We equip university laboratories that study walking and balance, and set up each robot for one laboratory's bench, power supply and host computer.
We need a small open-frame bipedal humanoid on its own stand.

1. Ten a year. It is mid-priced research equipment: cost matters, but repair in the laboratory matters more.
2. 700 mm tall, within 10 mm, and at most 450 mm wide with the arms hanging.
3. At most 7.5 kg off the stand. One person lifts it by the shoulders.
4. 26 driven axes, as the laboratories' software expects: six a leg, five an arm, two in the trunk, two in the neck.
5. Half-hour walking sessions, with each leg carrying the body alone for 40 % of the time. It must also crouch briefly on one leg, to a right angle at the knee.
6. Leg joints turn at 150 degrees a second under their continuous load, arm joints at 75.
7. It lifts a foot 70 mm with the sole level.
8. Each arm holds a 0.1 kg load, fastened to its end, out level at least 210 mm from the shoulder.
9. It knows its posture at switch-on without moving, and where the load lies on each foot.
10. Supply: 24 V, 750 W, by a 7 mm lead. The host's lead is 3 mm. A pull on either must not reach the plugs.
11. A stop button on the robot, and a connection for a second one at the desk. After a stop the robot sinks, not drops, and crushes no board or lead.
12. The stand fits a 600 mm square of bench, holds the soles at bench height, and lets one person free the robot with one key.
13. Dry indoor use. Every motor, sensor and board can be changed with hand tools.
14. The maker is a small sheet-metal and machining shop with one fitter. The budget allows one simple mould and no stamping dies.

**Design reasoning**

**What one leg has to carry**

I size the legs at the 7.5 kg limit, a weight of 74 N.

- Hip roll: the legs stand 144 mm apart, so the body hangs 72 mm beside the standing hip: 74 × 0.072 = 5.3 N m. For 40 % of the time that is 5.3 × √0.4 = 3.4 N m r.m.s.
- Knee at 90 degrees: thigh and shin are 100 mm each, so the lever is 71 mm: 5.2 N m.
- Ankle with all the weight on the toe, 95 mm ahead: 7.0 N m.
- Shoulder: the payload sits 234 mm from the shoulder axis, 0.23 N m. With the arm's own weight I estimate 0.53 N m.

**Choosing 26 drives**

| Option | Result |
|---|---|
| 20 mm gearmotors throughout | 1.0 N m peak against 5.3 at the hip: fails |
| 37 mm gearmotors throughout | 26 × 194 g = 5.0 kg of the 7.5 allowed |
| Leg motors in the pelvis, with belts | the knee's belt crosses the hip, so hip motion also turns the knee; many more pieces |
| **37 mm on 14 leg and trunk axes, 20 mm on 12 arm and neck axes** | 3.2 kg of drives, each on its own axis |

The large motor gives 0.0235 N m/A. At 1 A continuous and 250:1 that is (1 − 0.06) × 0.0235 × 250 × 0.72 = 4.0 N m, and at the driver's 1.83 A limit 7.5 N m. Its speed at 1 A is (24 − 6)/0.0235/250 = 3.06 rad/s, or 175 degrees a second. Below about 210:1 the continuous torque falls short of 3.4 N m; above about 290:1 the speed falls short of 150.

The small drive, at 455:1, gives 0.60 N m continuous, 1.0 peak and 87 degrees a second under load.

**A joint held on both sides**

If the next link hung on the gearmotor's shaft alone, the 5.3 N m would be held within a gearhead 31 mm long: at least 170 N on each shaft bearing. Instead, each large drive lies in a U, the cradle, and a wider U, the yoke, goes round it. One cheek of the yoke is driven by a clamped hub; the other turns on a 686 ball bearing. From the gearhead's face to that bearing is 76 mm, so the moment comes to about 70 N on each side.

Only the hub's cheek carries torque, so the yoke's base is twisted. With a 46 mm base of 3 mm sheet the shear is 3 × 7500/(46 × 3²) = 54 MPa; the sheet yields in shear near 110. Hip roll and ankle pitch, where the next axis lies across, get this wide base. On the other bent leg yokes a tube or the foot plate backs a 26 mm base. The short free strip beside its bend may see up to 96 MPa, a thin margin. Before release I have to work out that strip with bending, fatigue and a stumble's torque added, and widen the base if it fails.

Four screws hold the hub by friction. A 3 mm dowel in a keyway takes over in a stumble.

**Legs, waist and height**

A 40 × 30 mm tube joins yoke and cradle in thigh and shin, and the same piece serves as spine and collar. The hip yaw's yoke is milled, with a 7 mm web, because it leads the leg's bending up to the idler bearing. The trunk's two axes share one cross-shaped bracket and lie 46 mm apart; a separate yoke and cradle would need 60.

**Arms and neck**

The five small hinges have a hub on one side and an acetal plate running on the motor's can on the other. The seven twisting axes run in ball bearings ahead of the gearhead. A threaded cap holds each bearing and, when unscrewed, draws it out unharmed.

**Knowing the posture, and wiring it**

Incremental encoders would need a homing move, so every axis has a potentiometer. Each foot stands on four force sensors.

Central drivers would need five cores for each axis, 130 in all. Nine joint boards near the motors need nine bus cables of six cores, 54 in all. Leads cross each joint beside its axis in a free loop. Two grooved jaws behind the pelvis squeeze the supply lead from 7 to 6.2 mm and the host's from 3 to 2.5, and so take the pull.

**When the power goes**

Holding brakes on the legs would add mass at every joint. Instead, the dropped relays put a 1.5 ohm resistor across the drives' rail and the motors brake themselves, at an estimated 35 degrees a second. After a stop the logic stays alive. Metal stops catch the knees at 93 degrees bent and 13 past straight, and the trunk at 22 to 23.

**Making ten a year**

Milling a leg yoke from solid would turn nearly nine tenths of the block to chips. Printed nylon, some forty times softer, would need cheeks about 10 mm thick for the same stiffness. Bent sheet needs neither stamping dies nor bulk.

| Pieces | Material | Process, and what it asks |
|---|---|---|
| Cradles, bent leg yokes, waist cross, upper arm frame | 5052-H32, 3 mm | laser, brake; inner radius 4; opposite bores reamed in line after bending |
| Chest, foot and head plates | 5052-H32, 3 mm for the chest, 2 mm for the others | laser, brake; flanges for stiffness; the chest's standoff holes beside its bends drilled after bending |
| Other arm and neck brackets | 5052-H32, 1.5 mm | laser, brake |
| Pelvis plate | 6061-T6, 5 mm | laser, then drilled, tapped and reamed |
| Hip yaw yokes | 6061-T6 | milled; inside corners 4.5 mm |
| Hubs, spindles | 7075-T6 | turned, D bore broached |
| Bearing housings, noses, caps | 6061-T6 | turned |
| Circuit boards | FR4 | etched, reflowed |
| Link tubes; stand | 6063-T6 tube and profile | sawn, drilled |
| Idler stubs | stainless 303 hexagon | turned, flat milled |
| Soles, pads | ABS, natural rubber | cut from sheet |
| Idler plates; arm ends | acetal | laser; turned |
| Neck bellows | chloroprene rubber | the one mould |

Gearmotors, bearings, potentiometers, force sensors, camera and stop button are bought.

**Building and repairing it**

Nuts, dowels and bearings are pressed in on the bench. Cradles and yokes are screwed into links while a driver still reaches inside. Then come motor and hub, the next yoke, and from outside the stub, bearing and potentiometer. The hip yaw and roll drives are built up on the pelvis and the finished legs join them there; then come waist, chest, arms, neck and head. Two dowels, one in a hole and one in a slot, align the pieces of every leg link below the hip roll axis, so any two of a lot fit together.

The slow repair is the trunk pitch potentiometer between the hips: four screws behind the pelvis let the trunk off forward.

The pelvis has a keyhole that drops onto a hook on the stand. One M6 screw locks it.

**Check against the brief**

| Need | Verdict |
|---|---|
| 1 Volume, cost | suits ten a year; not costed: parts and the one fitter's hours must still be added up |
| 2 Size | met: 702 mm over the head's screws; 367 mm over the elbows, about 395 with leads |
| 3 Mass, lifting | estimated 6.9 kg, of which 0.3 is allowed for leads, plugs and the boards' parts, and 9.3 with stand; to be weighed. With all its 68 N on one shoulder, a chest plate of 2 mm sheet would see an estimated 57 MPa, and 159 in one corner. The sheet yields near 190, too close for a jerked lift: the chest plate is of 3 mm sheet, which brings that corner to about 159 × 2/3 = 106 MPa for some 80 g more; to be tested |
| 4 Axes | met: 26 |
| 5 Walking, crouching | met by calculation: 3.4 of 4.0 N m r.m.s., 5.2 of 7.5 peak at the knee in the crouch and 7.0 of 7.5 on the toe, standing still. The toe's 6 % margin rests on a gearhead efficiency of 0.72, which must be measured before release; the peaks in motion and the heating are to be tested. The deep crouch exceeds the continuous torque, so it must stay brief |
| 6 Speed | met with cold windings: 175 and 87 degrees a second. With its winding 60 K warmer, the small motor's 80 ohm becomes 99 and its speed just 75; how warm it gets at 0.11 A is still to be determined |
| 7 Foot lift | met: hip 80, knee 90 degrees give 200 − 100 cos 80° − 100 cos 10° = 84 mm |
| 8 Arms | met by estimate: 0.53 of 0.60 N m, at 234 mm; there is no gripper |
| 9 Sensing | met: a potentiometer on each of the 26 axes, four force sensors under each foot |
| 10 Supply, tether | met for current: 27.8 A for all drives at their limits and 0.6 A for logic, 682 W. The clamp's grip is to be tested |
| 11 Stop | missed: buttons met (one behind the right shoulder, the desk's connected through the tether) and sinking to be tested, but boards and leads are not protected at hips and ankles, which have no metal stops. Their cradles need lugs like the knees', landing just past each range, before a lead is caught; their shape has to be worked out. Arms and neck have no metal stops either: each of their joints must be checked for leads that could be caught past its range, and given a stop where one could. The chest's tabs, which carry joint boards, clear the hip yokes. With the leg turned 24 degrees a yoke's corner stands furthest forward, 43.8 mm ahead of the trunk's pitch axis and 72 above it. Leaning back and sideways at once, a tab 64 mm ahead of that axis would meet it at about 19 degrees, within the trunk's range. At the stop's 23 degrees the corner comes to 43.8 cos 23° + 72 sin 23° = 68.5 mm, so the tabs' inner faces stand 70 mm ahead |
| 12 Stand | met: 506 × 486 mm, soles level with the stand's underside, one screw; the tether pulls out of its clips by hand. On it, the bars stop the feet and the post stops the trunk before their ranges end |
| 13 Environment, repair | met for dry rooms: screws or threaded rings hold every motor, sensor and board; the joints are open to dust |
| 14 Maker | met: one mould, no stamping dies |

The model that follows doesn't yet contain the stops called for under need 11. They hold up its release: no laboratory should get a robot until they are built in and tried, and the chest plate and its tabs are tried with them.

design.py (build123d, millimetres) builds the pieces and their assembly, and ends with product, the parts list, where each made piece names the folder of its shop programs. Its other words: bodies: what moves as one, the first standing still; joins: how the copies of a body hold; joints: a tree, each at 0 in the pose drawn; cables: drawn only; order: each copy with the way it comes from, and how far; show: about six seconds of the product at work; yearly: how many are made in a year; spec: the ratings, loads, sizes and flows of such a product; drives: what moves each axis; tools: tool points with their payload; balances: it walks, flies, swims or balances. Part 1 of 4:

FILE: design.py
"""A 700 mm open-frame humanoid with 26 gearmotor axes, hung on its stand. It faces -y; +x is its left."""

import math
from collections import defaultdict, namedtuple
from contextlib import contextmanager

from build123d import *


RIGHT, LEFT = -1, 1
SIDES = {RIGHT: "right", LEFT: "left"}
TOE_OUT = {RIGHT: 11, LEFT: 6}
ARM_OUT = {RIGHT: 3, LEFT: -2}
ELBOW_BENT = {RIGHT: 0, LEFT: 6}
TRUNK_LEAN, HEAD_TURN, HEAD_NOD = -4, -8, 14

# ---------------------------------------------------------------- screw holes
# Every screw, stud and stub without a lock nut goes in with medium thread locker
CLEAR = {2: 2.4, 2.5: 2.9, 3: 3.4, 4: 4.5, 6: 6.6}  # ISO 273, medium
PITCH = {2: 0.4, 2.5: 0.45, 3: 0.5, 4: 0.7, 6: 1}
CLINCH_HOLE, STANDOFF_HOLE, STANDOFF_L = {3: 4.2, 4: 5.4}, 4.2, 6  # for self-clinching nuts and M2.5 standoffs
DOWEL_D, DOWEL_L, LONG_DOWEL_L, DOWEL_AT = 3, 6, 8, 9.5  # two ISO 2338 pins clock each link to the next; the long ones pass through the chest plate
DOWEL_TIGHT, DOWEL_FREE = DOWEL_D - 0.02, DOWEL_D + 0.02
DOWEL_PLAY = 0.3  # each way along a slot or keyway, in which a pin bears only sideways
SLIP, LEAD_IN = 0.04, 0.4  # a pilot is SLIP under its hole; ends that enter are chamfered LEAD_IN
PRESS = 0.01  # each bearing has one ring tight by PRESS (idler housing N7, spindle m5), and the other free by as much (idler stub g6, nose G7)

# ---------------------------------------------------------------- sheet: thicknesses, and the inner radius to which each is bent
LEG_T, DECK_T, ARM_T = 3, 2, 1.5  # brackets of the large joints, and the chest plate; plates of feet and head; brackets of the small joints
BEND_R = {LEG_T: 4, DECK_T: 2, ARM_T: 1.5}

# ---------------------------------------------------------------- gearmotors: brushed, with rare-earth magnets, planetary stages and two ball bearings on the output
VOLTS = 24
Gearmotor = namedtuple("Gearmotor", "ratio efficiency rpm nm_per_amp ohms idle_amps rated_amps limit_amps")  # limit_amps: where its driver chops the current
BIG_MOTOR = Gearmotor(250, 0.72, 9600, 0.0235, 6, 0.06, 1, 1.83)
SMALL_MOTOR = Gearmotor(455, 0.6, 10000, 0.022, 80, 0.01, 0.11, 0.18)
# The small one gives 0.6 and 1.0 N m; the level arm with its payload asks 0.53 N m of the shoulder.

# ---------------------------------------------------------------- large drive: 37 mm gearhead face, six M3 on 31, boss 16, shaft 8 with a flat
BIG_D, BIG_GEAR_L, BIG_CAN_D, BIG_CAN_L, BIG_CAP_L = 37, 31, 32, 23, 4
BIG_BOLTS_R, BIG_BOSS_D, BIG_BOSS_L, BIG_SHAFT_D, BIG_FLAT, FACE_THREAD = 15.5, 16, 2, 8, 3, 5
SEAM, BIG_END_PLATE, BIG_CAN_BAND = 0.4, 3, (7, 14)  # seams round the gearhead's end plates and the motor's flux ring

# ---------------------------------------------------------------- large joint: z is the axis, +z the hub's side, +y toward the cradle's base
CRADLE_W, CRADLE_B, CHEEK_R, SHAFT_SLOT = 70, 30, 20, BIG_SHAFT_D + 0.6
YOKE_W, YOKE_B = 89, 26
CRADLE_REACH, TRUNK_REACH, YAW_REACH, WAIST_REACH = 31, 30, 48, 36  # axis to the outside of the base
YOKE_REACH, ANKLE_REACH = 29, 43
LINK_BOLTS = 22  # two M3 on each base, this far from its middle
WIDE_YOKE_B, WIDE_BOLTS = 46, (17, 10.5)  # where two axes cross, no tube backs the yoke's base: it is wider, with four M3 this far across and along it
WAIST_NUTS = 8  # the waist's cradle has a clinch nut this far to either side of each LINK_BOLTS
KNEE_BENT_STOP, KNEE_STRAIGHT_STOP, TRUNK_STOP = 93, 13, 23  # degrees at which metal meets metal, 3 past the controller's range, when the drives are off
YAW_WEB, YAW_GUSSET, YAW_FILLET, YAW_TIE_THREAD = 7, 7.5, 4.5, 6.5  # the hip yaw's yoke is milled
HUB_D, HUB_L, HUB_BOLTS_R, HUB_PILOT_D, HUB_PILOT_L = 24, 6, 9, 12, 5  # four M3 on 18 round a 12 mm spigot
HUB_SLIT, PINCH_AT, PINCH_SEAT, PINCH_ROOM = 1, 6.7, 5, 3  # the hub's clamp screw: from the axis, its head's seat from the slit, room beside its axis
HUB_PIN_OUT, KEYWAY_TO = LEG_T - 0.2, HUB_BOLTS_R + DOWEL_D / 2 + DOWEL_PLAY  # a dowel among the hub's screws drives the cheek by a keyway, under shocks that their friction doesn't hold
IDLER_BORE, IDLER_D, IDLER_W, IDLER_FLOAT = 6, 13, 5, 0.3  # bearing 686, free to slide on its stub
THRUST_D, THRUST_T = HUB_D, 0.5  # at the hip yaws, the body stands on this washer between cradle and hub
HOUSING_D, HOUSING_FLANGE, HOUSING_PILOT_D, HOUSING_L, HOUSING_LIP_D = 26, 2, 16, 6, 11.4
STUB_AF, STUB_PILOT_L, STUB_RELIEF, STUB_NECK_D, STUB_THREAD_L, STUB_TAIL_L = 8, 1.2, 1.2, 3, 3.6, 3.8
POT_SHAFT_D, POT_FLAT, POT_ROTOR_D, POT_SPRING = 4, 1.5, 6.6, 0.03  # both potentiometers take a 4 mm D shaft, on which their rotor's sprung flat bears without play
BIG_POT_D, BIG_POT_L, BIG_POT_EAR, BIG_POT_BOLTS = 15, 4.4, 1.5, 10.5
CROSS_RISE, CROSS_HEAD_R, CROSS_BOLTS = 46, 17, (-36, -47)  # waist: pitch axis to roll axis; the round head of its front cheek
CROSS_GUSSET = (33, 55)  # the web between the arms of the waist cross reaches so far sideways, and so far forward
TUBE_L, TUBE_H, TUBE_B, TUBE_T = 60, 40, 30, 2

# ---------------------------------------------------------------- small drive: 20 mm gearhead face, two M2 on 15, boss 7, shaft 4 with a flat
SMALL_D, SMALL_GEAR_L, SMALL_END_PLATE, SMALL_CAN_D, SMALL_CAN_L, SMALL_CAP_L = 20, 19, 2, 18, 14, 5
SMALL_BOLTS, SMALL_BOSS_D, SMALL_SHAFT_SLOT = 7.5, 7, 4.6
SMALL_SHAFT_L, TWIST_SHAFT_L = 13.5, 18  # it is ordered with the longer shaft for the twisting axes
OUTLET_AT, OUTLET_D = 5.5, 3.4  # the lead leaves the brush cap's end face, this far from the axis, so that an idler plate slides on over it

# ---------------------------------------------------------------- small joint: z is the axis, z = 0 the gearhead's face
ARM_B = 24
SMALL_POT_D, SMALL_POT_L, SMALL_POT_EAR, SMALL_POT_SPAN = 10.6, 3, 1, 19.2
FLANGE_D, FLANGE_BOLTS, FLANGE_PILOT_D = 22, 8.5, 7  # every arm link meets the next by two M2.5 round a 7 mm spigot
ARM_HUB_Z, ARM_HUB_L, ARM_HUB_PILOT_L = 5, 5, 3.5
BRACKET_REACH, BRACKET_SEAT = 20, -8  # the base lies BRACKET_REACH from the axis, its spigot hole at z = BRACKET_SEAT
ARM_YOKE_W, SHOULDER_REACH, ELBOW_REACH = 33, 36, 26
ARM_YOKE_TOP = ARM_HUB_Z + ARM_HUB_L + ARM_T
ARM_YOKE_MID, SHORT_CHEEK = ARM_YOKE_TOP - ARM_YOKE_W / 2, 12
PLATE_T, PLATE_R, PLATE_DROP, PLATE_BOLTS = 4, 13.5, 26, (6, 17.5)  # the idler plate runs on the motor's can
NOSE_D, SHOULDER_NOSE_D, NOSE_FLOOR, NOSE_LEDGE, NOSE_ROOM_D, NOSE_PILOT_D = 24, 34, 3, 11, 19.6, 10
NOSE_WINDOW_D, NOSE_WINDOW_Z, BUSH_BORE = 7, 7, 5.5  # for the key, and for the potentiometer's lead with its JST SH plug, 4.9 across corners
TWIST_BORE, TWIST_D, TWIST_W, RING_PROUD = 12, 21, 5, 0.2  # bearing 6801; it stands proud of the nose, so that the cap clamps it
CAP_D, CAP_SKIRT, CAP_LIP, CAP_PITCH, CAP_RELIEF = 26.5, 4, 1, 0.75, 1.2  # the knurled cap on each nose, M24 x 0.75
SPINDLE_FOOT, SPINDLE_SET_Z, SPINDLE_GRIP_TOP, SPINDLE_CLEAR_D, SPINDLE_COLLAR_D, SPINDLE_GAP = 6.5, 8.75, TWIST_SHAFT_L + 0.5, 4.5, 14, 0.5
SECOND_SET, KEY_HOLE_D = 120, 3  # degrees from a spindle's set screw on the flat to its second one
TWIST_FACE, SHOULDER_FACE = 22, 29  # gearhead's face to the spindle's face
FRAME_FRONT, UPPER_FRAME_FRONT, UPPER_FRAME_L, FOREARM_L = 16, 17.5, 55.5, 54
UPPER_FRAME_HOLES, FOREARM_HOLES, FOREARM_EYE = (12, 42), (25, 34), (14, 6)  # for the shell, below each frame's top; the eye with its diameter
HAND_D, HAND_L = 23, 8

# ---------------------------------------------------------------- skeleton
LEG_X, WAIST_Y, TRUNK_Y = 72, 12, -8
PAD_T, SOLE_T, SENSOR_T, SENSOR_D, SENSOR_BORE = 1, 3, 3, 14, 6.5
SLEEVE_D, SLEEVE_PLAY, WASHER_D, WASHER_T, FOAM_T, FOAM_FITTED = 6.2, 0.15, 9, 0.8, 3, 2  # the foot plate slides on four sleeves, under foam washers and ISO 7093 steel ones
SLEEVE_SEAT_D, SLEEVE_HEAD_D, SLEEVE_LAND, GLUE_PLAY = 8, 11, 0.2, 0.06  # each sleeve passes through the sole, its sunk head flush with the underside
FOOT_L, FOOT_B, FOOT_TOE, FOOT_OUT, FOOT_RIM, FOOT_INSET = 150, 100, 95, 7, 12, 12
SOLE_R, PAD_HOLE = 6, 7  # the pad leaves the sole's screws open
TOE_WINDOW, HEEL_WINDOW = (25, -42, 26, 24), (31, 37, 16, 32)  # x, y, width and length of each pair
FOOT_Z = PAD_T + SOLE_T + SENSOR_T
ANKLE_ROLL_Z = FOOT_Z + DECK_T + YOKE_REACH  # 38
ANKLE_L = CRADLE_REACH + ANKLE_REACH  # 74
LEG_LINK = YOKE_REACH + TUBE_H + CRADLE_REACH  # 100, thigh and shin
HIP_L = YOKE_REACH + CRADLE_REACH  # 60
YAW_L = CRADLE_REACH + YOKE_W / 2
YAW_Z = ANKLE_ROLL_Z + ANKLE_L + 2 * LEG_LINK + HIP_L + YAW_L
WAIST_Z = 420
PELVIS_T, PELVIS_WING, PELVIS_TOP, PELVIS_FOOT, PELVIS_TAIL = 5, (28, 88), 484, 402, 328
PELVIS_WINDOW = (44, 452, 18, 32)  # x, z, width and height of the two that lighten it
RELIEF_AT, RELIEF_BOLTS = (24, 362), 6  # x and z between the two pillars that carry the tether's clamp, and half their spacing
CLAMP_SPAN, CLAMP_L, CLAMP_T = (-8, 13), 20, 5  # each jaw: its two sides, from the screws; its length along the leads
CLAMP_GROOVES = {"supply": (7, 8, 3.1), "host": (-4.5, 4, 1.25)}  # place, diameter and depth: shut, the jaws press the 7 mm lead to 6.2 and the 3 mm lead to 2.5
CHEST_Z = TRUNK_REACH + TUBE_H  # underside of the chest plate, over the trunk's roll axis
CHEST_HALF, CHEST_DEPTH, CHEST_FRONT, CHEST_BACK = 114, 26, 53, 37  # so far forward, the front flange's tabs clear the hip yokes in every lean
CHEST_RIM, CHEST_BACK_HALF = 16, 66  # the flanges that stiffen it: their height, and half the length of the back one
STOP_AT, STOP_TAB, STOP_HOLE, STOP_L = (-90, 50, 93), 32, 16.2, 30  # a 16 mm panel switch on a flange behind the right shoulder, where it clears the power board
CAGE_END, CAGE_L, CAGE_H, CAGE_FRONT, CAGE_BACK, CAGE_BOLTS = 115, 58, 36, 18, 13, (14, 48)
CAGE_SLOT, OVAL = (10, 42), (22, 14)
WALL_L, WALL_BOLTS = 19, (6.5, 8.5)  # the U that closes each cage: its flanges' length; their small screws, from the cage's end and from its middle
GUIDE_L, GUIDE_H, GUIDE_WEB, GUIDE_BACK, GUIDE_OVAL_Y = 44, 13, 9, 34, 24  # the bracket on each cage, which guides the arm's leads
GROMMET_WALL, GROMMET_LIP = 1.5, 1.2  # in its oval and in the neck disc's windows
NECK_PILLAR_D, NECK_PILLAR_L, NECK_STUD_L, NECK_DISC_D, NECK_WINDOW_D, NECK_WINDOW_R = 10, 41.5, 6, 87, 22, 26
BELLOWS_R, BELLOWS_ROOT_R, CUFF_R, BELLOWS_PITCH, BELLOWS_FOLDS, CUFF_TOP, BELLOWS_T = 46, 41, 37, 10.5, 4, 31, 1.6
HEAD_W, HEAD_B, HEAD_H, HEAD_BAR, HEAD_RIM = 95, 70, 36, 25, 8
TONGUE_Y, TONGUE_L, TONGUE_BOLTS, CAMERA_DROP, CAMERA_L, LENS_D = 29, 52, (7, -19), 15, 9, 8

# ---------------------------------------------------------------- boards: outline, and half the spacing of the M2.5 holes
BOARD_T, BOARD_HOLE, BOARD_LIFT = 1.6, 2.7, STANDOFF_L - DECK_T
JOINT_BOARD, JOINT_HOLES = (44, 56), (14, 18)
MAIN_BOARD, MAIN_HOLES = (66, 86), (21, 31)
POWER_BOARD, POWER_HOLES, POWER_MIDDLE = (86, 86), (21, 34.5), (-10, 3.5)  # the last: the outline's middle, from that of the holes
FOOT_BOARD, FOOT_HOLES = (20, 46), (0, 18)
SHIELD = (16, 22, 3)
CHEST_SIDE_BOARD, CHEST_MID_BOARD = (80, 37), 45  # x and z from the trunk's roll axis
CHEST_BACK_BOARD = 95  # z of the fourth, which lies on its side behind the collar, above the pelvis and its boards in every lean
WAIST_BOARD_Y, WAIST_BOARD_DROP = 64, 29  # from the trunk's pitch axis
MAIN_BOARD_AT, POWER_BOARD_AT = (-61, 445), (61, 441.5)  # x and z of the middle of their holes
FOOT_BOARD_AT, PLUG_AT = (28, -5), (20, -65)
# Sockets, in their board's own x and y: Micro-Fit 3.0 for the bus, JST PH for the motors, JST SH for the potentiometers, PicoBlade on the feet, XT60 for the supply.
CHANNELS = {"a": (180, 11.8), "b": (270, 24.3), "c": (0, 11.8)}  # which way each axis' two sockets lie from the middle, and how far; a and c keep back from the knee
CHANNEL_SOCKETS = {"motor": 4.2, "pot": -3.8}
JOINT_SOCKETS = {"bus": (0, 22), "foot": (0, 14.4),
                 **{f"{name} {kind}": tuple(Vector(out, along).rotate(Axis.Z, turn))[:2] for name, (turn, out) in CHANNELS.items() for kind, along in CHANNEL_SOCKETS.items()}}
POWER_ROWS, POWER_PITCH = {15: ("left thigh", "left shin", "right shin", "right thigh"), 25.8: ("left shoulder", "front", "back", "right shoulder"), 39.5: ("waist",)}, 15
POWER_SOCKETS = {"supply": (0, -34.3), "stop": (-31, 41.5), "link": (28.5, -13.5),
                 **{name: (POWER_PITCH * (k - (len(row) - 1) / 2), y) for y, row in POWER_ROWS.items() for k, name in enumerate(row)}}
MAIN_SOCKETS = {"host": (0, -38), "link": (-28.5, -17), "camera": (0, 38)}
FOOT_SOCKETS = {"out": (6, 0), **{k: (-5, 10.5 - 7 * k) for k in range(4)}}

# ---------------------------------------------------------------- stand: 30 x 30 profile with two 8 mm slots
PROFILE, SLOT_W, SLOT_LIP, SLOT_ROOM, SLOT_DEPTH, CHAMBER_DEPTH, CORE_D = 30, 8.2, 2.2, 16.5, 9, 8, 5
POST_Y, POST_L, BAR_FRONT, BAR_L, CROSS_BAR_L, POST_THREAD = 90, 710, 260, 500, 225, 22
ANGLE, ANGLE_T, ANGLE_L, ANGLE_BOLTS = 50, 4, 28, (18, 38)
HANGER_Y = YAW_REACH + PELVIS_T
HANGER_L, HANGER_H, HANGER_Z, HANGER_BOLTS, HANGER_GRIP, HANGER_HEAD_HOLE = POST_Y - PROFILE / 2 - HANGER_Y, 70, 363, (338, 370), 12, 11
HOOK_Z, HOOK_D, HOOK_L, HOOK_HEAD, HOOK_THREAD, HOOK_DROP, HOOK_PLAY, LOCK_Z = 388, 8, 6, (13, 5.5), 11, 10, 0.2, 354  # an ISO 7379 shoulder screw in a keyhole, and the screw that locks it
CLIP_HEIGHTS, CLIP_L, CLIP_BORE, CLIP_GAP, CLIP_OUT, CLIP_SCREW = (130, 250), 10, 12, 5, 13, 12  # the tether's clips on the post
TETHER_PLUG_SIZE, TETHER_END = (30, 16, 9), (-224, 208)

FROM_BASE = (Align.CENTER, Align.CENTER, Align.MIN)
FROM_TOP = (Align.CENTER, Align.CENTER, Align.MAX)


# ================================================================ sketches and features that several pieces share
def folded(t, *corners):
    """Section of a strip of thickness t, with its bends. Its outside runs through the corners, turning left."""
    outer = [Vector(c) for c in corners]
    normals = [(b - a).normalized().rotate(Axis.Z, 90) for a, b in zip(outer, outer[1:])]
    inward = [normals[0], *(a + b for a, b in zip(normals, normals[1:])), normals[-1]]
    inner = [p + n * t for p, n in zip(outer, inward)]
    with BuildSketch() as section:
        with BuildLine():
            FilletPolyline(*outer, radius=BEND_R[t] + t)
            FilletPolyline(*inner, radius=BEND_R[t])
            Line(outer[0], inner[0])
            Line(outer[-1], inner[-1])
        make_face()
    return section.sketch


def keyhole(radius, width, length):
    """A round head at the origin on a strip that runs toward +y."""
    with BuildSketch() as outline:
        Circle(radius)
        Rectangle(width, length, align=(Align.CENTER, Align.MIN))
        if radius > width / 2:
            fillet(outline.vertices().filter_by(lambda v: 0 < v.Y < radius), 4)
    return outline.sketch


def d_shape(d, flat):
    """Section of a shaft with its flat toward +y."""
    with BuildSketch() as section:
        Circle(d / 2)
        with Locations((0, flat)):
            Rectangle(d, d, align=(Align.CENTER, Align.MIN), mode=Mode.SUBTRACT)
    return section.sketch


def holes(d, *points):
    with BuildSketch() as circles:
        with Locations(*points):
            Circle(d / 2)
    return circles.sketch


def dowel_seat(hole, slot):
    """For a pair of dowels: a reamed hole places the piece, and a milled slot that points at it clocks it, whatever their spacing."""
    with BuildSketch() as seat:
        add(holes(DOWEL_FREE, hole))
        SlotCenterPoint(slot, Vector(slot) + (Vector(slot) - Vector(hole)).normalized() * DOWEL_PLAY, DOWEL_FREE)
    return seat.sketch


def ring_of(radius, count, start):
    return [(radius * math.cos(a), radius * math.sin(a)) for a in (math.radians(start + 360 * k / count) for k in range(count))]


def corners_of(half_x, half_y, x=0, y=0):
    return sorted({(x + i * half_x, y + j * half_y) for i in (-1, 1) for j in (-1, 1)})


def half_section(points):
    """The section of a turned piece, from its (radius, z) corners."""
    with BuildSketch(Plane.XZ) as section:
        Polygon(*points, align=None)
    return section.sketch


CROSS_RING = ring_of(HUB_BOLTS_R, 4, 45)
HUB_BOLTS = [*corners_of(HUB_BOLTS_R, 0), *CROSS_RING[2:]]  # they leave the clamp's side free
HUB_PIN = (0, -HUB_BOLTS_R)
DOWELS_ALONG, DOWELS_ACROSS = corners_of(0, DOWEL_AT), corners_of(DOWEL_AT, 0)  # on a cradle's base, and on a yoke's
FACE_BOLTS = ring_of(BIG_BOLTS_R, 3, 90)
BASE_BOLTS = corners_of(0, LINK_BOLTS)
WIDE_YOKE_SEAT, CROSS_SEAT, WAIST_SEAT = corners_of(*WIDE_BOLTS), corners_of(*WIDE_BOLTS[::-1]), corners_of(WAIST_NUTS, LINK_BOLTS)
RELIEF_PAIR = corners_of(0, RELIEF_BOLTS)
TUBE_BOLTS, TUBE_TOP_DOWELS, TUBE_BOTTOM_DOWELS = corners_of(LINK_BOLTS, 0), corners_of(0, DOWEL_AT), corners_of(DOWEL_AT, 0)
FLANGE_PAIR = corners_of(FLANGE_BOLTS, 0)
SMALL_PAIR = corners_of(SMALL_BOLTS, 0)
BIG_POT_PAIR = corners_of(0, BIG_POT_BOLTS)
PLATE_PAIR = corners_of(PLATE_BOLTS[0], 0, y=-PLATE_BOLTS[1])
TONGUE_PAIR = corners_of(TONGUE_BOLTS[0], 0, y=TONGUE_BOLTS[1])
FOOT_CORNERS = corners_of(FOOT_B / 2 - FOOT_INSET, FOOT_L / 2 - FOOT_INSET)
FOOT_ANKLE_Y = FOOT_TOE - FOOT_L / 2
HEAD_YOKE_X = ARM_YOKE_MID - BRACKET_SEAT


# ================================================================ brackets of the legs and the trunk
def cradle(reach, seat, *lugs):
    """The U that holds a large gearmotor by its face. The shaft enters by the slot; the far cheek takes the idler stub's pilot and nut.
    Both cheeks are set square after bending, and their bores reamed in one line. seat: the holes by which its base is screwed on."""
    side = CRADLE_W / 2
    with BuildPart() as part:
        extrude(Plane.YZ * folded(LEG_T, (-reach, -side), (reach, -side), (reach, side), (-reach, side)), amount=side, both=True)
        with BuildSketch():
            add([keyhole(CHEEK_R, CRADLE_B, reach + 1), *lugs])
        extrude(amount=CRADLE_W, both=True, mode=Mode.INTERSECT)
        with BuildSketch():
            Circle(BIG_BOSS_D / 2)
            Rectangle(SHAFT_SLOT, CHEEK_R + 1, align=(Align.CENTER, Align.MAX))
            add(holes(CLEAR[3], *FACE_BOLTS))
        extrude(amount=side, mode=Mode.SUBTRACT)
        extrude(holes(CLINCH_HOLE[4], (0, 0)), amount=-side, mode=Mode.SUBTRACT)
        with BuildSketch(Plane.XZ.offset(-reach)):
            add(seat + holes(DOWEL_TIGHT, *DOWELS_ALONG))
        extrude(amount=LEG_T, mode=Mode.SUBTRACT)
    return part.part


def lug(turn, corners, both_sides=True):
    """A stop on a cradle's cheeks. Its corners are given from the yoke, as that stands when it has turned so far."""
    with BuildSketch() as outline:
        Polygon(*corners, align=None, rotation=turn)
        if both_sides:
            mirror(about=Plane.YZ)
    return outline.sketch


CROSS_FACE = (CROSS_RISE - LEG_T) / 2  # from either of the trunk's axes to the waist cross
KNEE_LUG = [(YOKE_B / 2, 0), (YOKE_B / 2, -YOKE_REACH), (YOKE_B / 2 + 4, -YOKE_REACH), (YOKE_B, 0)]  # meets the edge of the yoke's base
KNEE_FINGER = [(-YOKE_B / 2, 0), (1 - CHEEK_R, 0), (1 - CHEEK_R, -YOKE_REACH), (-YOKE_B / 2, -YOKE_REACH)]  # meets its other edge
TRUNK_LUG = [(0, -16), (6, -CROSS_FACE), (YOKE_B / 2, -CROSS_FACE), (YOKE_B / 2, -10)]  # lands on the face of the waist cross


def make_leg_cradle():
    """It fits under the shin's tube, and under the hip yaw's hub."""
    return cradle(CRADLE_REACH, Rot(Z=180) * hub_seat() + holes(CLEAR[3], *BASE_BOLTS))


def make_cross_cradle():
    """The hip pitch's and the ankle roll's: it lies across under a wide yoke."""
    return cradle(CRADLE_REACH, holes(CLEAR[3], *CROSS_SEAT))


def make_knee_cradle():
    """The right knee's. The lugs behind stop the shin when it folds, the fingers in front when it straightens."""
    stops = lug(KNEE_BENT_STOP, KNEE_LUG, both_sides=False), lug(-KNEE_STRAIGHT_STOP, KNEE_FINGER, both_sides=False)
    return cradle(CRADLE_REACH, holes(CLEAR[3], *BASE_BOLTS), *stops)


def make_left_knee_cradle():
    return mirror(make_knee_cradle(), about=Plane.YZ)


def make_trunk_cradle():
    return cradle(TRUNK_REACH, holes(CLEAR[3], *BASE_BOLTS), lug(TRUNK_STOP, TRUNK_LUG))


def make_yaw_cradle():
    return cradle(YAW_REACH, holes(CLEAR[3], *CROSS_RING, *BASE_BOLTS))


def make_waist_cradle():
    """The lug stops a fall forward; backward the waist cross lands on the cheeks' own edges.
    It is screwed on from behind the pelvis, so that the trunk comes off forward, and frees the potentiometer between the hips."""
    return cradle(WAIST_REACH, holes(CLINCH_HOLE[3], *WAIST_SEAT), lug(TRUNK_STOP - 90, TRUNK_LUG, both_sides=False))


def hub_seat():
    return holes(HUB_PILOT_D, (0, 0)) + holes(CLEAR[3], *HUB_BOLTS)


def keyway():
    """Broached from the bore of a hub's seat, for its dowel."""
    with BuildSketch() as section:
        Rectangle(DOWEL_FREE, KEYWAY_TO, align=(Align.CENTER, Align.MAX))
        Circle(HUB_PILOT_D / 2, mode=Mode.SUBTRACT)
    return section.sketch


def driven_seat():
    return hub_seat() + keyway()


def idler_seat():
    return holes(HOUSING_PILOT_D, (0, 0)) + holes(2, *BIG_POT_PAIR)


def flared_cheek(reach):
    """A yoke's cheek that spreads, with a radius on each side, to the bend of a wide base."""
    r, half, bend = YOKE_B / 2, WIDE_YOKE_B / 2, BEND_R[LEG_T] + LEG_T - reach
    with BuildSketch() as outline:
        add(Rot(Z=180) * keyhole(r, YOKE_B, reach))
        with Locations((0, bend)):
            Rectangle(WIDE_YOKE_B, WIDE_YOKE_B - YOKE_B)
        with Locations(*corners_of(half, 0, y=bend + half - r)):
            Circle(half - r, mode=Mode.SUBTRACT)
    return outline.sketch


def yoke(reach, cheek, seat):
    """The U that goes round a cradle, its base toward -y: the hub is screwed to one cheek, the bearing housing to the other."""
    side, r = YOKE_W / 2, YOKE_B / 2
    with BuildPart() as part:
        extrude(Plane.YZ * folded(LEG_T, (r + 1, side), (-reach, side), (-reach, -side), (r + 1, -side)), amount=side, both=True)
        extrude(cheek, amount=YOKE_W, both=True, mode=Mode.INTERSECT)
        extrude(driven_seat(), amount=side, mode=Mode.SUBTRACT)
        extrude(idler_seat(), amount=-side, mode=Mode.SUBTRACT)
        with BuildSketch(Plane.XZ.offset(reach)):
            add(seat + dowel_seat(*DOWELS_ACROSS))
        extrude(amount=-LEG_T, mode=Mode.SUBTRACT)
    return part.part


def make_leg_yoke():
    """A tube or the foot plate backs its base."""
    return yoke(YOKE_REACH, Rot(Z=180) * keyhole(YOKE_B / 2, YOKE_B, YOKE_REACH + 1), holes(CLEAR[3], *BASE_BOLTS))


def make_hip_yoke():
    return yoke(YOKE_REACH, flared_cheek(YOKE_REACH), holes(CLINCH_HOLE[3], *WIDE_YOKE_SEAT))


def make_ankle_yoke():
    return yoke(ANKLE_REACH, flared_cheek(ANKLE_REACH), holes(CLINCH_HOLE[3], *WIDE_YOKE_SEAT))


def yaw_yoke_section():
    """In y and z."""
    side, inside, tip, web = YOKE_W / 2, YOKE_W / 2 - LEG_T, YOKE_B / 2, YAW_WEB - YOKE_REACH
    with BuildSketch() as section:
        with BuildLine():
            FilletPolyline((tip, side), (-YOKE_REACH, side), (-YOKE_REACH, -side), (tip, -side), radius=2)
            Line((tip, -side), (tip, -inside))
            FilletPolyline((tip, -inside), (web, -inside), (web, inside - YAW_GUSSET), (web + YAW_GUSSET, inside), (tip, inside), radius=YAW_FILLET)
            Line((tip, inside), (tip, side))
        make_face()
    return section.sketch


def make_yaw_yoke():
    """Its thick web is screwed to the hip roll's cradle, and so leads the leg's bending moment up to the idler bearing, past the gearhead's shaft."""
    side = YOKE_W / 2
    with BuildPart() as part:
        extrude(Plane.YZ * yaw_yoke_section(), amount=YOKE_B / 2, both=True)
        extrude(driven_seat(), amount=side, mode=Mode.SUBTRACT)
        extrude(idler_seat(), amount=-side, mode=Mode.SUBTRACT)
        extrude(Plane.XY.offset(side) * holes(3, BASE_BOLTS[0]), amount=-YAW_TIE_THREAD, mode=Mode.SUBTRACT)
    return part.part


PITCH_AXIS, ROLL_AXIS = Plane((0, 0, 0), (0, -1, 0), (1, 0, 0)), Plane((0, TRUNK_Y - WAIST_Y, CROSS_RISE), (-1, 0, 0), (0, -1, 0))  # in the waist cross


def make_waist_cross():
    """Two yokes in one blank: cheeks bent down for the pitch axis (the origin), and up for the roll axis. The back cheek has no head."""
    side, r, mid, y, (out, ahead) = YOKE_W / 2, YOKE_B / 2, CROSS_RISE / 2, TRUNK_Y - WAIST_Y, CROSS_GUSSET
    with BuildPart() as roll_yoke:
        top = CROSS_RISE + CROSS_HEAD_R + 1
        section = folded(LEG_T, (y - side, top), (y - side, mid - LEG_T / 2), (y + side, mid - LEG_T / 2), (y + side, top))
        extrude(Plane.YZ * section, amount=CROSS_HEAD_R + 1, both=True)
        cheeks = [extrude(ROLL_AXIS * keyhole(head, YOKE_B, CROSS_RISE), amount=sense * YOKE_W, mode=Mode.PRIVATE) for head, sense in ((CROSS_HEAD_R, 1), (r, -1))]
        add(cheeks[0] + cheeks[1], mode=Mode.INTERSECT)
        extrude(ROLL_AXIS * Rot(Z=180) * driven_seat(), amount=side, mode=Mode.SUBTRACT)
        extrude(ROLL_AXIS * idler_seat(), amount=-side, mode=Mode.SUBTRACT)
    with BuildPart() as part:
        extrude(Plane.XZ * folded(LEG_T, (side, -r - 1), (side, mid + LEG_T / 2), (-side, mid + LEG_T / 2), (-side, -r - 1)), amount=r + 1, both=True)
        extrude(PITCH_AXIS * Rot(Z=180) * keyhole(r, YOKE_B, CROSS_RISE), amount=YOKE_W, both=True, mode=Mode.INTERSECT)
        extrude(PITCH_AXIS * driven_seat(), amount=side, mode=Mode.SUBTRACT)
        extrude(PITCH_AXIS * idler_seat(), amount=-side, mode=Mode.SUBTRACT)
        add(roll_yoke.part)
        with BuildSketch(Plane.XY.offset(mid - LEG_T / 2)):
            Polygon((out, -r), (-out, -r), (-r, -ahead), (r, -ahead), align=None)
        extrude(amount=LEG_T)
        corners = [Vector(sense * x, -at, mid) for sense in (-1, 1) for x, at in ((out, r), (r, ahead))]
        fillet(part.edges().filter_by(Axis.Z).filter_by(lambda e: any((e.center() - corner).length < 0.1 for corner in corners)), 6)
        extrude(holes(CLEAR[3], *((0, at) for at in CROSS_BOLTS)), amount=mid + LEG_T, mode=Mode.SUBTRACT)
    return part.part


def make_link_tube():
    """The web of thigh and shin, and the spine: 40 x 30 x 2 tube, with a joint board's standoffs in its back wall, and clinch nuts in top and bottom."""
    with BuildPart() as part:
        with BuildSketch(Plane.YZ):
            RectangleRounded(TUBE_B, TUBE_H, 0.5)
            Rectangle(TUBE_B - 2 * TUBE_T, TUBE_H - 2 * TUBE_T, mode=Mode.SUBTRACT)
        extrude(amount=TUBE_L / 2, both=True)
        extrude(holes(CLINCH_HOLE[3], *TUBE_BOLTS), amount=TUBE_H, both=True, mode=Mode.SUBTRACT)
        extrude(holes(DOWEL_TIGHT, *TUBE_TOP_DOWELS), amount=TUBE_H, mode=Mode.SUBTRACT)
        extrude(dowel_seat(*TUBE_BOTTOM_DOWELS), amount=-TUBE_H, mode=Mode.SUBTRACT)
        extrude(Plane.XZ * holes(STANDOFF_HOLE, *corners_of(*JOINT_HOLES[::-1])), amount=-TUBE_B, mode=Mode.SUBTRACT)
    return part.part


# ================================================================ turned pieces of the large joint
def leg_hub_outline():
    pilot, top = (HUB_PILOT_D - SLIP) / 2, HUB_L + HUB_PILOT_L
    return [(pilot - LEAD_IN, top), (pilot, top - LEAD_IN), (pilot, HUB_L), (HUB_D / 2 - LEAD_IN, HUB_L), (HUB_D / 2, HUB_L - LEAD_IN), (HUB_D / 2, 0)]


def d_bore(d, flat, z0, z1):
    """A broached bore with its flat toward +y, and the cone that leads into it at z0."""
    with BuildPart() as bore:
        extrude(Plane.XY.offset(z0) * d_shape(d, flat), amount=z1 - z0)
        with Locations((0, 0, z0)):
            Cone(d / 2 + LEAD_IN, flat - 0.1, d / 2 + LEAD_IN - flat + 0.1, align=FROM_BASE)
    return bore.part


FLAT_BESIDE_SLIT = Rot(Z=-90)


def make_leg_hub():
    """A clamp hub: the screw across its slit draws the D bore's flat onto the shaft's."""
    top = HUB_L + HUB_PILOT_L
    with BuildPart() as part:
        revolve(half_section([(0, top), *leg_hub_outline(), (0, 0)]), Axis.Z)
        add(FLAT_BESIDE_SLIT * d_bore(BIG_SHAFT_D, BIG_FLAT, 0, top), mode=Mode.SUBTRACT)
        with BuildSketch():
            add(holes(3, *HUB_BOLTS) + holes(DOWEL_TIGHT, HUB_PIN))
            Rectangle(HUB_SLIT, HUB_D, align=(Align.CENTER, Align.MIN))
            with Locations((-PINCH_SEAT, PINCH_AT - PINCH_ROOM)):
                Rectangle(HUB_D, HUB_D, align=(Align.MAX, Align.MIN))
        extrude(amount=top, mode=Mode.SUBTRACT)
        extrude(Plane.YZ * holes(CLEAR[3], (PINCH_AT, HUB_L / 2)), amount=-HUB_D, mode=Mode.SUBTRACT)
        extrude(Plane.YZ * holes(3, (PINCH_AT, HUB_L / 2)), amount=HUB_D, mode=Mode.SUBTRACT)
    return part.part


def housing_outline():
    pilot = (HOUSING_PILOT_D - SLIP) / 2
    return [(pilot - LEAD_IN, HOUSING_L), (pilot, HOUSING_L - LEAD_IN), (pilot, HOUSING_FLANGE), (HOUSING_D / 2, HOUSING_FLANGE), (HOUSING_D / 2, 0)]


def housing_bore():
    seat = (IDLER_D - PRESS) / 2
    return [(seat + LEAD_IN, 0), (seat, LEAD_IN), (seat, IDLER_W), (HOUSING_LIP_D / 2, IDLER_W), (HOUSING_LIP_D / 2, HOUSING_L)]


def make_bearing_housing():
    """Seat of the idler bearing; the potentiometer's case shuts the outer ring in against the lip."""
    with BuildPart() as part:
        revolve(half_section([*housing_outline(), *housing_bore()]), Axis.Z)
        extrude(holes(CLEAR[2], *BIG_POT_PAIR), amount=HOUSING_FLANGE, mode=Mode.SUBTRACT)
    return part.part


STUB_JOURNAL_END = CRADLE_W / 2 - YOKE_W / 2 - HOUSING_FLANGE  # z = 0 bears on the cradle's cheek
STUB_HEX_END, STUB_END = STUB_JOURNAL_END + IDLER_W + IDLER_FLOAT, STUB_JOURNAL_END - STUB_TAIL_L
STUB_TIP = STUB_PILOT_L + STUB_RELIEF + STUB_THREAD_L


def stub_screw_end():
    pilot, neck = (CLINCH_HOLE[4] - 2 * PRESS) / 2, STUB_PILOT_L + STUB_RELIEF
    return [(2 - LEAD_IN, STUB_TIP), (2, STUB_TIP - LEAD_IN), (2, neck), (STUB_NECK_D / 2, neck), (STUB_NECK_D / 2, STUB_PILOT_L), (pilot - LEAD_IN / 2, STUB_PILOT_L),
            (pilot, STUB_PILOT_L - LEAD_IN / 2), (pilot, 0)]


def stub_journal_end():
    tail, journal = (POT_SHAFT_D - 2 * PRESS) / 2, (IDLER_BORE - PRESS) / 2
    return [(tail - LEAD_IN, STUB_END), (tail, STUB_END + LEAD_IN), (tail, STUB_JOURNAL_END), (journal - LEAD_IN, STUB_JOURNAL_END), (journal, STUB_JOURNAL_END + LEAD_IN), (journal, STUB_HEX_END)]


def make_idler_stub():
    """A hexagon pillar: pilot and M4 in the cradle's cheek, then the bearing's journal and a D tail for the potentiometer's rotor."""
    with BuildPart() as part:
        revolve(half_section([(0, STUB_TIP), *stub_screw_end(), *stub_journal_end()[::-1], (0, STUB_END)]), Axis.Z)
        with BuildSketch():
            RegularPolygon(STUB_AF / 2, 6, major_radius=False)
        extrude(amount=STUB_HEX_END)
        with Locations((0, POT_FLAT, STUB_JOURNAL_END)):
            Box(POT_SHAFT_D, 1, STUB_TAIL_L, align=(Align.CENTER, Align.MIN, Align.MAX), mode=Mode.SUBTRACT)
    return part.part


# ================================================================ pelvis, chest, neck and head
def at_the_waist(points):
    """Points of a cradle's base on the pelvis. The waist's cradle lies across."""
    return [(v, WAIST_Z + u) for u, v in points]


def at_the_hips(points):
    """The two hip yaws' cradles stand upright."""
    return [(side * LEG_X + u, YAW_Z + v) for side in SIDES for u, v in points]


PELVIS_DOWELS = [at_the_waist(DOWELS_ALONG), at_the_hips(DOWELS_ALONG)[:2], at_the_hips(DOWELS_ALONG)[2:]]


def make_pelvis_plate():
    """Drawn flat; its y is the height above the floor. The notch leaves the trunk room to lean; the keyhole hangs on the stand's hook."""
    inner, outer = PELVIS_WING
    notch, tail, loin, ledge = WAIST_Z + CRADLE_B / 2, PROFILE / 2, RELIEF_AT[0] + NECK_PILLAR_D / 2, RELIEF_AT[1] - RELIEF_BOLTS - NECK_PILLAR_D / 2
    half = [(tail, PELVIS_TAIL), (tail, ledge), (loin, ledge), (loin, PELVIS_FOOT), (outer, PELVIS_FOOT), (outer, PELVIS_TOP), (inner, PELVIS_TOP), (inner, notch)]
    with BuildPart() as part:
        with BuildSketch() as outline:
            Polygon(*half, *((-x, z) for x, z in reversed(half)), align=None)
            fillet(outline.vertices(), 5)
            with Locations(*corners_of(PELVIS_WINDOW[0], 0, y=PELVIS_WINDOW[1])):
                RectangleRounded(*PELVIS_WINDOW[2:], 4, mode=Mode.SUBTRACT)
            with Locations((0, HOOK_Z - HOOK_DROP)):
                Circle(HOOK_HEAD[0] / 2 + 0.5, mode=Mode.SUBTRACT)
            with Locations((0, HOOK_Z - HOOK_DROP / 2 - HOOK_PLAY)):
                SlotCenterToCenter(HOOK_DROP, HOOK_D + 2 * HOOK_PLAY, rotation=90, mode=Mode.SUBTRACT)
            add(holes(CLEAR[6], (0, LOCK_Z)) + holes(CLEAR[3], *at_the_waist(WAIST_SEAT)), mode=Mode.SUBTRACT)
            add(holes(3, *corners_of(0, RELIEF_BOLTS, *RELIEF_AT), *at_the_hips([*CROSS_RING, *BASE_BOLTS])), mode=Mode.SUBTRACT)
            add([dowel_seat(*pair) for pair in PELVIS_DOWELS], mode=Mode.SUBTRACT)
            add(holes(2.5, *corners_of(*MAIN_HOLES, *MAIN_BOARD_AT), *corners_of(*POWER_HOLES, *POWER_BOARD_AT)), mode=Mode.SUBTRACT)
        extrude(amount=PELVIS_T)
    return part.part


CHEST_TABS = {**{f"{s} shoulder": (side * CHEST_SIDE_BOARD[0], -CHEST_FRONT, CHEST_SIDE_BOARD[1]) for side, s in SIDES.items()},
              "front": (0, -CHEST_FRONT, CHEST_MID_BOARD), "back": (0, CHEST_BACK, CHEST_BACK_BOARD)}  # each board's middle, on its flange's outer face
TAB_EDGE = 5
TAB_B = 2 * (JOINT_HOLES[0] + TAB_EDGE)


def chest_flange(half, root, boards, spacing):
    """Outline of a flange that runs along the chest plate, to either side of z = root, with a tab for each joint board at x, z."""
    with BuildSketch() as outline:
        with Locations((0, root)):
            Rectangle(2 * half, 2 * CHEST_RIM)
        for x, z in boards:
            with Locations((x, root)):
                Rectangle(2 * (spacing[0] + TAB_EDGE), 2 * (abs(z - root) + spacing[1] + TAB_EDGE))
        fillet(outline.vertices(), 4)
        for x, z in boards:
            add(holes(STANDOFF_HOLE, *corners_of(*spacing, x, z)), mode=Mode.SUBTRACT)
            with Locations((x, z + math.copysign(3, z - root))):
                RectangleRounded(spacing[0] + 4, 2 * spacing[1] - 12, 4, mode=Mode.SUBTRACT)
    return outline.sketch


def make_chest_plate():
    """The shoulder beam, round the trunk's roll axis. Its front flange hangs and carries three joint boards; the back one stands up and carries the fourth. A third flange takes the stop button.
    The standoffs' holes beside the bends are drilled after bending."""
    top = CHEST_Z + LEG_T
    with BuildPart() as part:
        with BuildSketch(Plane.XY.offset(CHEST_Z)):
            RectangleRounded(2 * CHEST_HALF, 2 * CHEST_DEPTH, 4)
        extrude(amount=LEG_T)
        for y, root, tip, half, spacing in ((-CHEST_FRONT, top, 0, CHEST_SIDE_BOARD[0] + TAB_B / 2, JOINT_HOLES), (CHEST_BACK, CHEST_Z, 2 * top, CHEST_BACK_HALF, JOINT_HOLES[::-1])):
            with BuildPart():
                extrude(Plane.YZ * folded(LEG_T, (0, root), (y, root), (y, tip)), amount=CHEST_HALF, both=True)
                boards = [(x, z) for x, at, z in CHEST_TABS.values() if at == y]
                extrude(Plane.XZ * chest_flange(half, root, boards, spacing), amount=CHEST_HALF, both=True, mode=Mode.INTERSECT)
        x, y, z = STOP_AT
        with BuildPart():
            extrude(Plane.YZ.offset(x) * folded(LEG_T, (0, CHEST_Z), (y, CHEST_Z), (y, z + STOP_TAB)), amount=STOP_TAB, both=True)
            extrude(Plane.XZ * Pos(x, z) * Rot(Z=180) * keyhole(STOP_TAB / 2, STOP_TAB, z), amount=-y, mode=Mode.INTERSECT)
            extrude(Plane.XZ * holes(STOP_HOLE, (x, z)), amount=-y, mode=Mode.SUBTRACT)
        fillet(part.edges().filter_by(Axis.Z).filter_by(lambda e: abs(abs(e.center().Y) - CHEST_DEPTH) < 0.1 and abs(e.center().X) < CHEST_HALF - 5), 3.5)
        cages = [(side * (CAGE_END - x), 0) for side in SIDES for x in CAGE_BOLTS]
        with BuildSketch(Plane.XY.offset(CHEST_Z)):
            add(holes(CLEAR[3], *BASE_BOLTS, *TUBE_BOLTS, *cages) + dowel_seat(*TUBE_BOTTOM_DOWELS))
            add(holes(CLEAR[2.5], *corners_of(CAGE_END - WALL_BOLTS[0], WALL_BOLTS[1])))
        extrude(amount=LEG_T, mode=Mode.SUBTRACT)
    return part.part


def nose_seat():
    return holes(NOSE_PILOT_D, (0, 0)) + holes(CLEAR[2], *SMALL_PAIR)


def cage_screws(*along):
    """The holes that top and bottom of a cage share with the flanges of its wall, in y and z."""
    return holes(CLEAR[3], *((0, ARM_T - z) for z in along)) + holes(CLEAR[2.5], *corners_of(WALL_BOLTS[1], 0, y=ARM_T - WALL_BOLTS[0]))


def make_shoulder_cage():
    """Channel round the shoulder pitch motor, open to the back. z = 0 is the gearhead's face; the slotted plate is toward -y."""
    half, short = CAGE_H / 2, 0.5  # it ends short of the nose
    with BuildPart() as part:
        section = folded(ARM_T, (-half, CAGE_BACK), (-half, -CAGE_FRONT), (half, -CAGE_FRONT), (half, CAGE_BACK))
        extrude(Plane.XY.offset(ARM_T - CAGE_L) * section, amount=CAGE_L - short)
        with BuildSketch(Plane.XZ.offset(CAGE_FRONT)):
            with Locations((0, ARM_T - CAGE_L / 2 + 1)):
                RectangleRounded(*CAGE_SLOT, 2)
        extrude(amount=-ARM_T, mode=Mode.SUBTRACT)
        with BuildSketch(Plane.YZ):
            add(cage_screws(*CAGE_BOLTS))
            with Locations((0, ARM_T - sum(CAGE_BOLTS) / 2)):
                SlotOverall(*OVAL, rotation=90)
        extrude(amount=CAGE_H, both=True, mode=Mode.SUBTRACT)
    return part.part


def make_shoulder_wall():
    """The U that carries the arm; three screws hold each of its flanges inside the cage's top and bottom."""
    half, end = CAGE_H / 2 - ARM_T, ARM_T - WALL_L
    with BuildPart() as part:
        extrude(Plane.XZ * folded(ARM_T, (half, end), (half, ARM_T), (-half, ARM_T), (-half, end)), amount=CAGE_BACK, both=True)
        fillet(part.edges().filter_by(Axis.X).group_by(Axis.Z)[0], 4)
        extrude(nose_seat(), amount=ARM_T, mode=Mode.SUBTRACT)
        extrude(Plane.YZ * cage_screws(CAGE_BOLTS[0]), amount=CAGE_H, both=True, mode=Mode.SUBTRACT)
    return part.part


GUIDE_PAIR = corners_of((CAGE_BOLTS[1] - CAGE_BOLTS[0]) / 2, 0)


def make_shell_bracket():
    """A Z on top of the shoulder cage."""
    middle = GUIDE_H / 2
    with BuildPart() as part:
        extrude(Plane.YZ * folded(ARM_T, (-5, 0), (GUIDE_WEB + ARM_T, 0), (GUIDE_WEB + ARM_T, middle)), amount=GUIDE_L / 2, both=True)
        extrude(Plane.YZ * folded(ARM_T, (GUIDE_BACK, GUIDE_H), (GUIDE_WEB, GUIDE_H), (GUIDE_WEB, middle)), amount=GUIDE_L / 2, both=True)
        fillet(part.edges().filter_by(Axis.Z).filter_by(lambda e: e.center().Y < 0 or e.center().Y > GUIDE_BACK - 1), 3)
        with BuildSketch():
            add(holes(CLEAR[3], *GUIDE_PAIR))
            with Locations((0, GUIDE_OVAL_Y)):
                SlotOverall(*OVAL)
        extrude(amount=GUIDE_H, mode=Mode.SUBTRACT)
    return part.part


def make_waist_board_bracket():
    """Hangs from the waist cross, round the trunk's pitch axis."""
    top, z = CROSS_RISE / 2 - LEG_T / 2, -WAIST_BOARD_DROP
    with BuildPart() as part:
        extrude(Plane.YZ * folded(DECK_T, (CROSS_BOLTS[0] + 5, top), (-WAIST_BOARD_Y, top), (-WAIST_BOARD_Y, 2 * z)), amount=TAB_B, both=True)
        with BuildSketch(Plane.XZ):
            with Locations((0, z)):
                RectangleRounded(TAB_B, 2 * JOINT_HOLES[1] + 10, 4)
                Rectangle(ARM_B, top - z + 1, align=(Align.CENTER, Align.MIN))
                RectangleRounded(JOINT_HOLES[0] + 4, 2 * JOINT_HOLES[1], 4, mode=Mode.SUBTRACT)
            add(holes(STANDOFF_HOLE, *corners_of(*JOINT_HOLES, 0, z)), mode=Mode.SUBTRACT)
        extrude(amount=WAIST_BOARD_Y + 1, mode=Mode.INTERSECT)
        extrude(holes(CLEAR[3], *((0, y) for y in CROSS_BOLTS)), amount=top, mode=Mode.SUBTRACT)
    return part.part


PILLAR_RELIEF, PILLAR_NECK_D, PILLAR_THREAD = 1, 2.3, 9

def pillar_outline():
    r = NECK_PILLAR_D / 2
    return [(1.5 - LEAD_IN, -NECK_STUD_L), (1.5, LEAD_IN - NECK_STUD_L), (1.5, -PILLAR_RELIEF), (PILLAR_NECK_D / 2, -PILLAR_RELIEF), (PILLAR_NECK_D / 2, 0), (r, 0), (r, NECK_PILLAR_L)]


def make_neck_pillar():
    """An M3 stud below, an M3 hole above."""
    with BuildPart() as part:
        revolve(half_section([(0, -NECK_STUD_L), *pillar_outline(), (0, NECK_PILLAR_L)]), Axis.Z)
        with Locations((0, 0, NECK_PILLAR_L)):
            Hole(1.5, PILLAR_THREAD)
    return part.part


def make_neck_disc():
    """Holds the neck's yaw motor; the bellows' top fold snaps over its rim, and the head's leads pass its windows."""
    with BuildPart() as part:
        with BuildSketch():
            Circle(NECK_DISC_D / 2)
            add(nose_seat() + holes(CLEAR[3], *BASE_BOLTS) + holes(NECK_WINDOW_D, *corners_of(NECK_WINDOW_R, 0)), mode=Mode.SUBTRACT)
        extrude(amount=ARM_T)
    return part.part


def bellows_wall(inset):
    """One face of the bellows, from the lowest rim up to the cuff; z = 0 is the crest that holds the disc."""
    crest, root, cuff = BELLOWS_R + 0.8 - inset, BELLOWS_ROOT_R - inset, CUFF_R - inset
    points = [(root + 1, -BELLOWS_PITCH * (BELLOWS_FOLDS - 0.6))]
    for fold in range(1 - BELLOWS_FOLDS, 0):
        points += [(crest, fold * BELLOWS_PITCH), (root, (fold + 0.5) * BELLOWS_PITCH)]
    return [*points, (crest, 0), (cuff, BELLOWS_PITCH - inset / 2), (cuff, CUFF_TOP)]


def bellows_face(inside, run_on=0):
    """Half the section of all that lies within one face of the bellows; run_on carries it on below the rim, as a mould's core needs."""
    wall = bellows_wall(1.4 * BELLOWS_T if inside else 0)
    (rim, low), top = wall[0], wall[-1]
    with BuildSketch(Plane.XZ) as section:
        with BuildLine():
            FilletPolyline(*wall, radius=2 if inside else 2.5)
            Polyline(top, (0, CUFF_TOP), (0, low - run_on), *([(rim, low - run_on)] if run_on else []), wall[0])
        make_face()
    return section.sketch


def make_bellows():
    with BuildPart() as part:
        revolve(bellows_face(inside=False), Axis.Z)
        revolve(bellows_face(inside=True), Axis.Z, mode=Mode.SUBTRACT)
    return part.part


def make_head_frame():
    """z = 0 is the underside of its top."""
    side, window = HEAD_W / 2, (HEAD_W - HEAD_BAR) / 2 - HEAD_RIM
    with BuildPart() as part:
        extrude(Plane.XZ * folded(DECK_T, (side, DECK_T - HEAD_H), (side, DECK_T), (-side, DECK_T), (-side, DECK_T - HEAD_H)), amount=HEAD_B / 2, both=True)
        fillet(part.edges().filter_by(Axis.X).group_by(Axis.Z)[0], 6)
        with BuildSketch():
            with Locations(*corners_of((HEAD_BAR + window) / 2, 0)):
                RectangleRounded(window, HEAD_B - 2 * HEAD_RIM, 2)
            add(holes(CLEAR[2.5], *TONGUE_PAIR, *corners_of(0, FLANGE_BOLTS, x=HEAD_YOKE_X)))
        extrude(amount=DECK_T, mode=Mode.SUBTRACT)
    return part.part


def make_camera_bracket():
    """The tongue at the front of the head."""
    with BuildPart() as part:
        extrude(Plane.YZ * folded(ARM_T, (TONGUE_BOLTS[1] + 5, 0), (-TONGUE_Y, 0), (-TONGUE_Y, -TONGUE_L)), amount=HEAD_BAR / 2, both=True)
        fillet(part.edges().filter_by(Axis.Y).group_by(Axis.Z)[0], 2)
        extrude(holes(CLEAR[2.5], *TONGUE_PAIR), amount=-ARM_T, mode=Mode.SUBTRACT)
        extrude(Plane.XZ * holes(LENS_D + 0.3, (0, -CAMERA_DROP)), amount=TONGUE_Y, mode=Mode.SUBTRACT)
    return part.part


def make_tether_clamp():
    """One of two like jaws, with a groove along y for each of the tether's leads; z = 0 meets the other jaw."""
    with BuildPart() as part:
        with Locations((CLAMP_SPAN[0], 0)):
            Box(CLAMP_SPAN[1] - CLAMP_SPAN[0], CLAMP_L, CLAMP_T, align=(Align.MIN, Align.CENTER, Align.MAX))
        for x, d, depth in CLAMP_GROOVES.values():
            extrude(Plane.XZ * holes(d, (x, d / 2 - depth)), amount=CLAMP_L, both=True, mode=Mode.SUBTRACT)
        extrude(holes(CLEAR[3], *RELIEF_PAIR), amount=-CLAMP_T, mode=Mode.SUBTRACT)
    return part.part


# ================================================================ arms
def flange_seat():
    return holes(FLANGE_PILOT_D, (0, 0)) + holes(CLEAR[2.5], *FLANGE_PAIR)


def make_arm_bracket():
    """The L that holds the motor of a shoulder roll, an elbow or the neck's pitch."""
    r = ARM_B / 2
    with BuildPart() as part:
        section = folded(ARM_T, (BRACKET_REACH, BRACKET_SEAT - 8), (BRACKET_REACH, ARM_T), (-r - 1, ARM_T))
        extrude(Plane.YZ * section, amount=r + 1, both=True)
        extrude(keyhole(r, ARM_B, BRACKET_REACH + 1), amount=ARM_YOKE_W, both=True, mode=Mode.INTERSECT)
        fillet(part.edges().filter_by(Axis.Y).group_by(Axis.Z)[0], 2)
        extrude(holes(SMALL_BOSS_D + 0.2, (0, 0)) + holes(CLEAR[2], *SMALL_PAIR), amount=ARM_T, mode=Mode.SUBTRACT)
        extrude(Plane.XZ * Pos(0, BRACKET_SEAT) * flange_seat(), amount=-BRACKET_REACH, mode=Mode.SUBTRACT)
    return part.part


def arm_yoke(reach, turn):
    """A long cheek for the hub, and a short one to which the idler plate is screwed."""
    r, far = ARM_B / 2, ARM_YOKE_TOP - ARM_YOKE_W
    with BuildPart() as part:
        section = folded(ARM_T, (r + 1, ARM_YOKE_TOP), (-reach, ARM_YOKE_TOP), (-reach, far), (-SHORT_CHEEK, far))
        extrude(Plane.YZ * section, amount=r + 1, both=True)
        extrude(Rot(Z=180) * keyhole(r, ARM_B, reach + 1), amount=ARM_YOKE_W, both=True, mode=Mode.INTERSECT)
        extrude(Rot(Z=90) * flange_seat(), amount=ARM_YOKE_TOP, mode=Mode.SUBTRACT)
        extrude(holes(CLEAR[2.5], *PLATE_PAIR), amount=ARM_YOKE_W, both=True, mode=Mode.SUBTRACT)
        extrude(Plane.XZ * Pos(0, ARM_YOKE_MID) * Rot(Z=turn) * flange_seat(), amount=reach, mode=Mode.SUBTRACT)
    return part.part


def make_shoulder_yoke():
    return arm_yoke(SHOULDER_REACH, 0)


def make_elbow_yoke():
    return arm_yoke(ELBOW_REACH, 90)


def make_idler_plate():
    """The second bearing of a small hinge: acetal, running on the motor's can."""
    with BuildPart() as part:
        with BuildSketch() as outline:
            add(Rot(Z=180) * keyhole(PLATE_R, ARM_B, PLATE_DROP))
            fillet(outline.vertices().group_by(Axis.Y)[0], 2)
            add(holes(SMALL_CAN_D, (0, 0)) + holes(CLEAR[2.5], *PLATE_PAIR), mode=Mode.SUBTRACT)
        extrude(amount=PLATE_T)
    return part.part


def flange_outline(face, pilot_l, back):
    """Spigot and flange of an arm hub or a spindle, from the spigot's end."""
    pilot, top, r = (FLANGE_PILOT_D - SLIP) / 2, face + pilot_l, FLANGE_D / 2
    return [(pilot - LEAD_IN, top), (pilot, top - LEAD_IN), (pilot, face), (r - LEAD_IN, face), (r, face - LEAD_IN), (r, back)]


def make_arm_hub():
    """The D bore carries the torque; the set screw takes up its play."""
    top = ARM_HUB_L + ARM_HUB_PILOT_L
    with BuildPart() as part:
        revolve(half_section([(0, top), *flange_outline(ARM_HUB_L, ARM_HUB_PILOT_L, 0), (0, 0)]), Axis.Z)
        add(d_bore(POT_SHAFT_D, POT_FLAT, 0, top), mode=Mode.SUBTRACT)
        extrude(holes(2.5, *FLANGE_PAIR), amount=ARM_HUB_L, mode=Mode.SUBTRACT)
        extrude(Plane.XZ * holes(2.5, (0, ARM_HUB_L / 2)), amount=-FLANGE_D, mode=Mode.SUBTRACT)
    return part.part


class Twist(namedtuple("Twist", "d wall bearings face")):
    """A twisting axis: its nose's diameter, the sheet between nose and gearhead, the number of its bearings, and its spindle's face."""

    @property
    def gearhead(self):
        return ARM_T - self.wall

    @property
    def rings_top(self):
        return NOSE_LEDGE + self.bearings * TWIST_W

    @property
    def mouth(self):
        return self.rings_top - RING_PROUD

    @property
    def thread_end(self):
        return self.rings_top - CAP_SKIRT - LEAD_IN

    @property
    def flange_back(self):
        return self.rings_top + CAP_LIP + SPINDLE_GAP


PLAIN_TWIST, UPPER_ARM_TWIST, SHOULDER_TWIST = Twist(NOSE_D, ARM_T, 1, TWIST_FACE), Twist(NOSE_D, LEG_T, 1, TWIST_FACE), Twist(SHOULDER_NOSE_D, ARM_T, 2, SHOULDER_FACE)
NOSE_RELIEF_D = NOSE_D - 1


def nose_foot(twist):
    pilot, low = (NOSE_PILOT_D - SLIP) / 2, twist.gearhead + 0.1
    return [(pilot - LEAD_IN, low), (pilot, low + LEAD_IN), (pilot, ARM_T)]


def nose_side(twist):
    """From the mouth down. A nose that is wider than its thread has a relief before the shoulder."""
    r, shoulder = NOSE_D / 2, twist.thread_end - CAP_RELIEF
    step = [(r, twist.thread_end), (NOSE_RELIEF_D / 2, twist.thread_end), (NOSE_RELIEF_D / 2, shoulder), (twist.d / 2 - LEAD_IN, shoulder), (twist.d / 2, shoulder - LEAD_IN)]
    return [(r - LEAD_IN, twist.mouth), (r, twist.mouth - LEAD_IN), *(step if twist.d > NOSE_D else []), (twist.d / 2, ARM_T)]
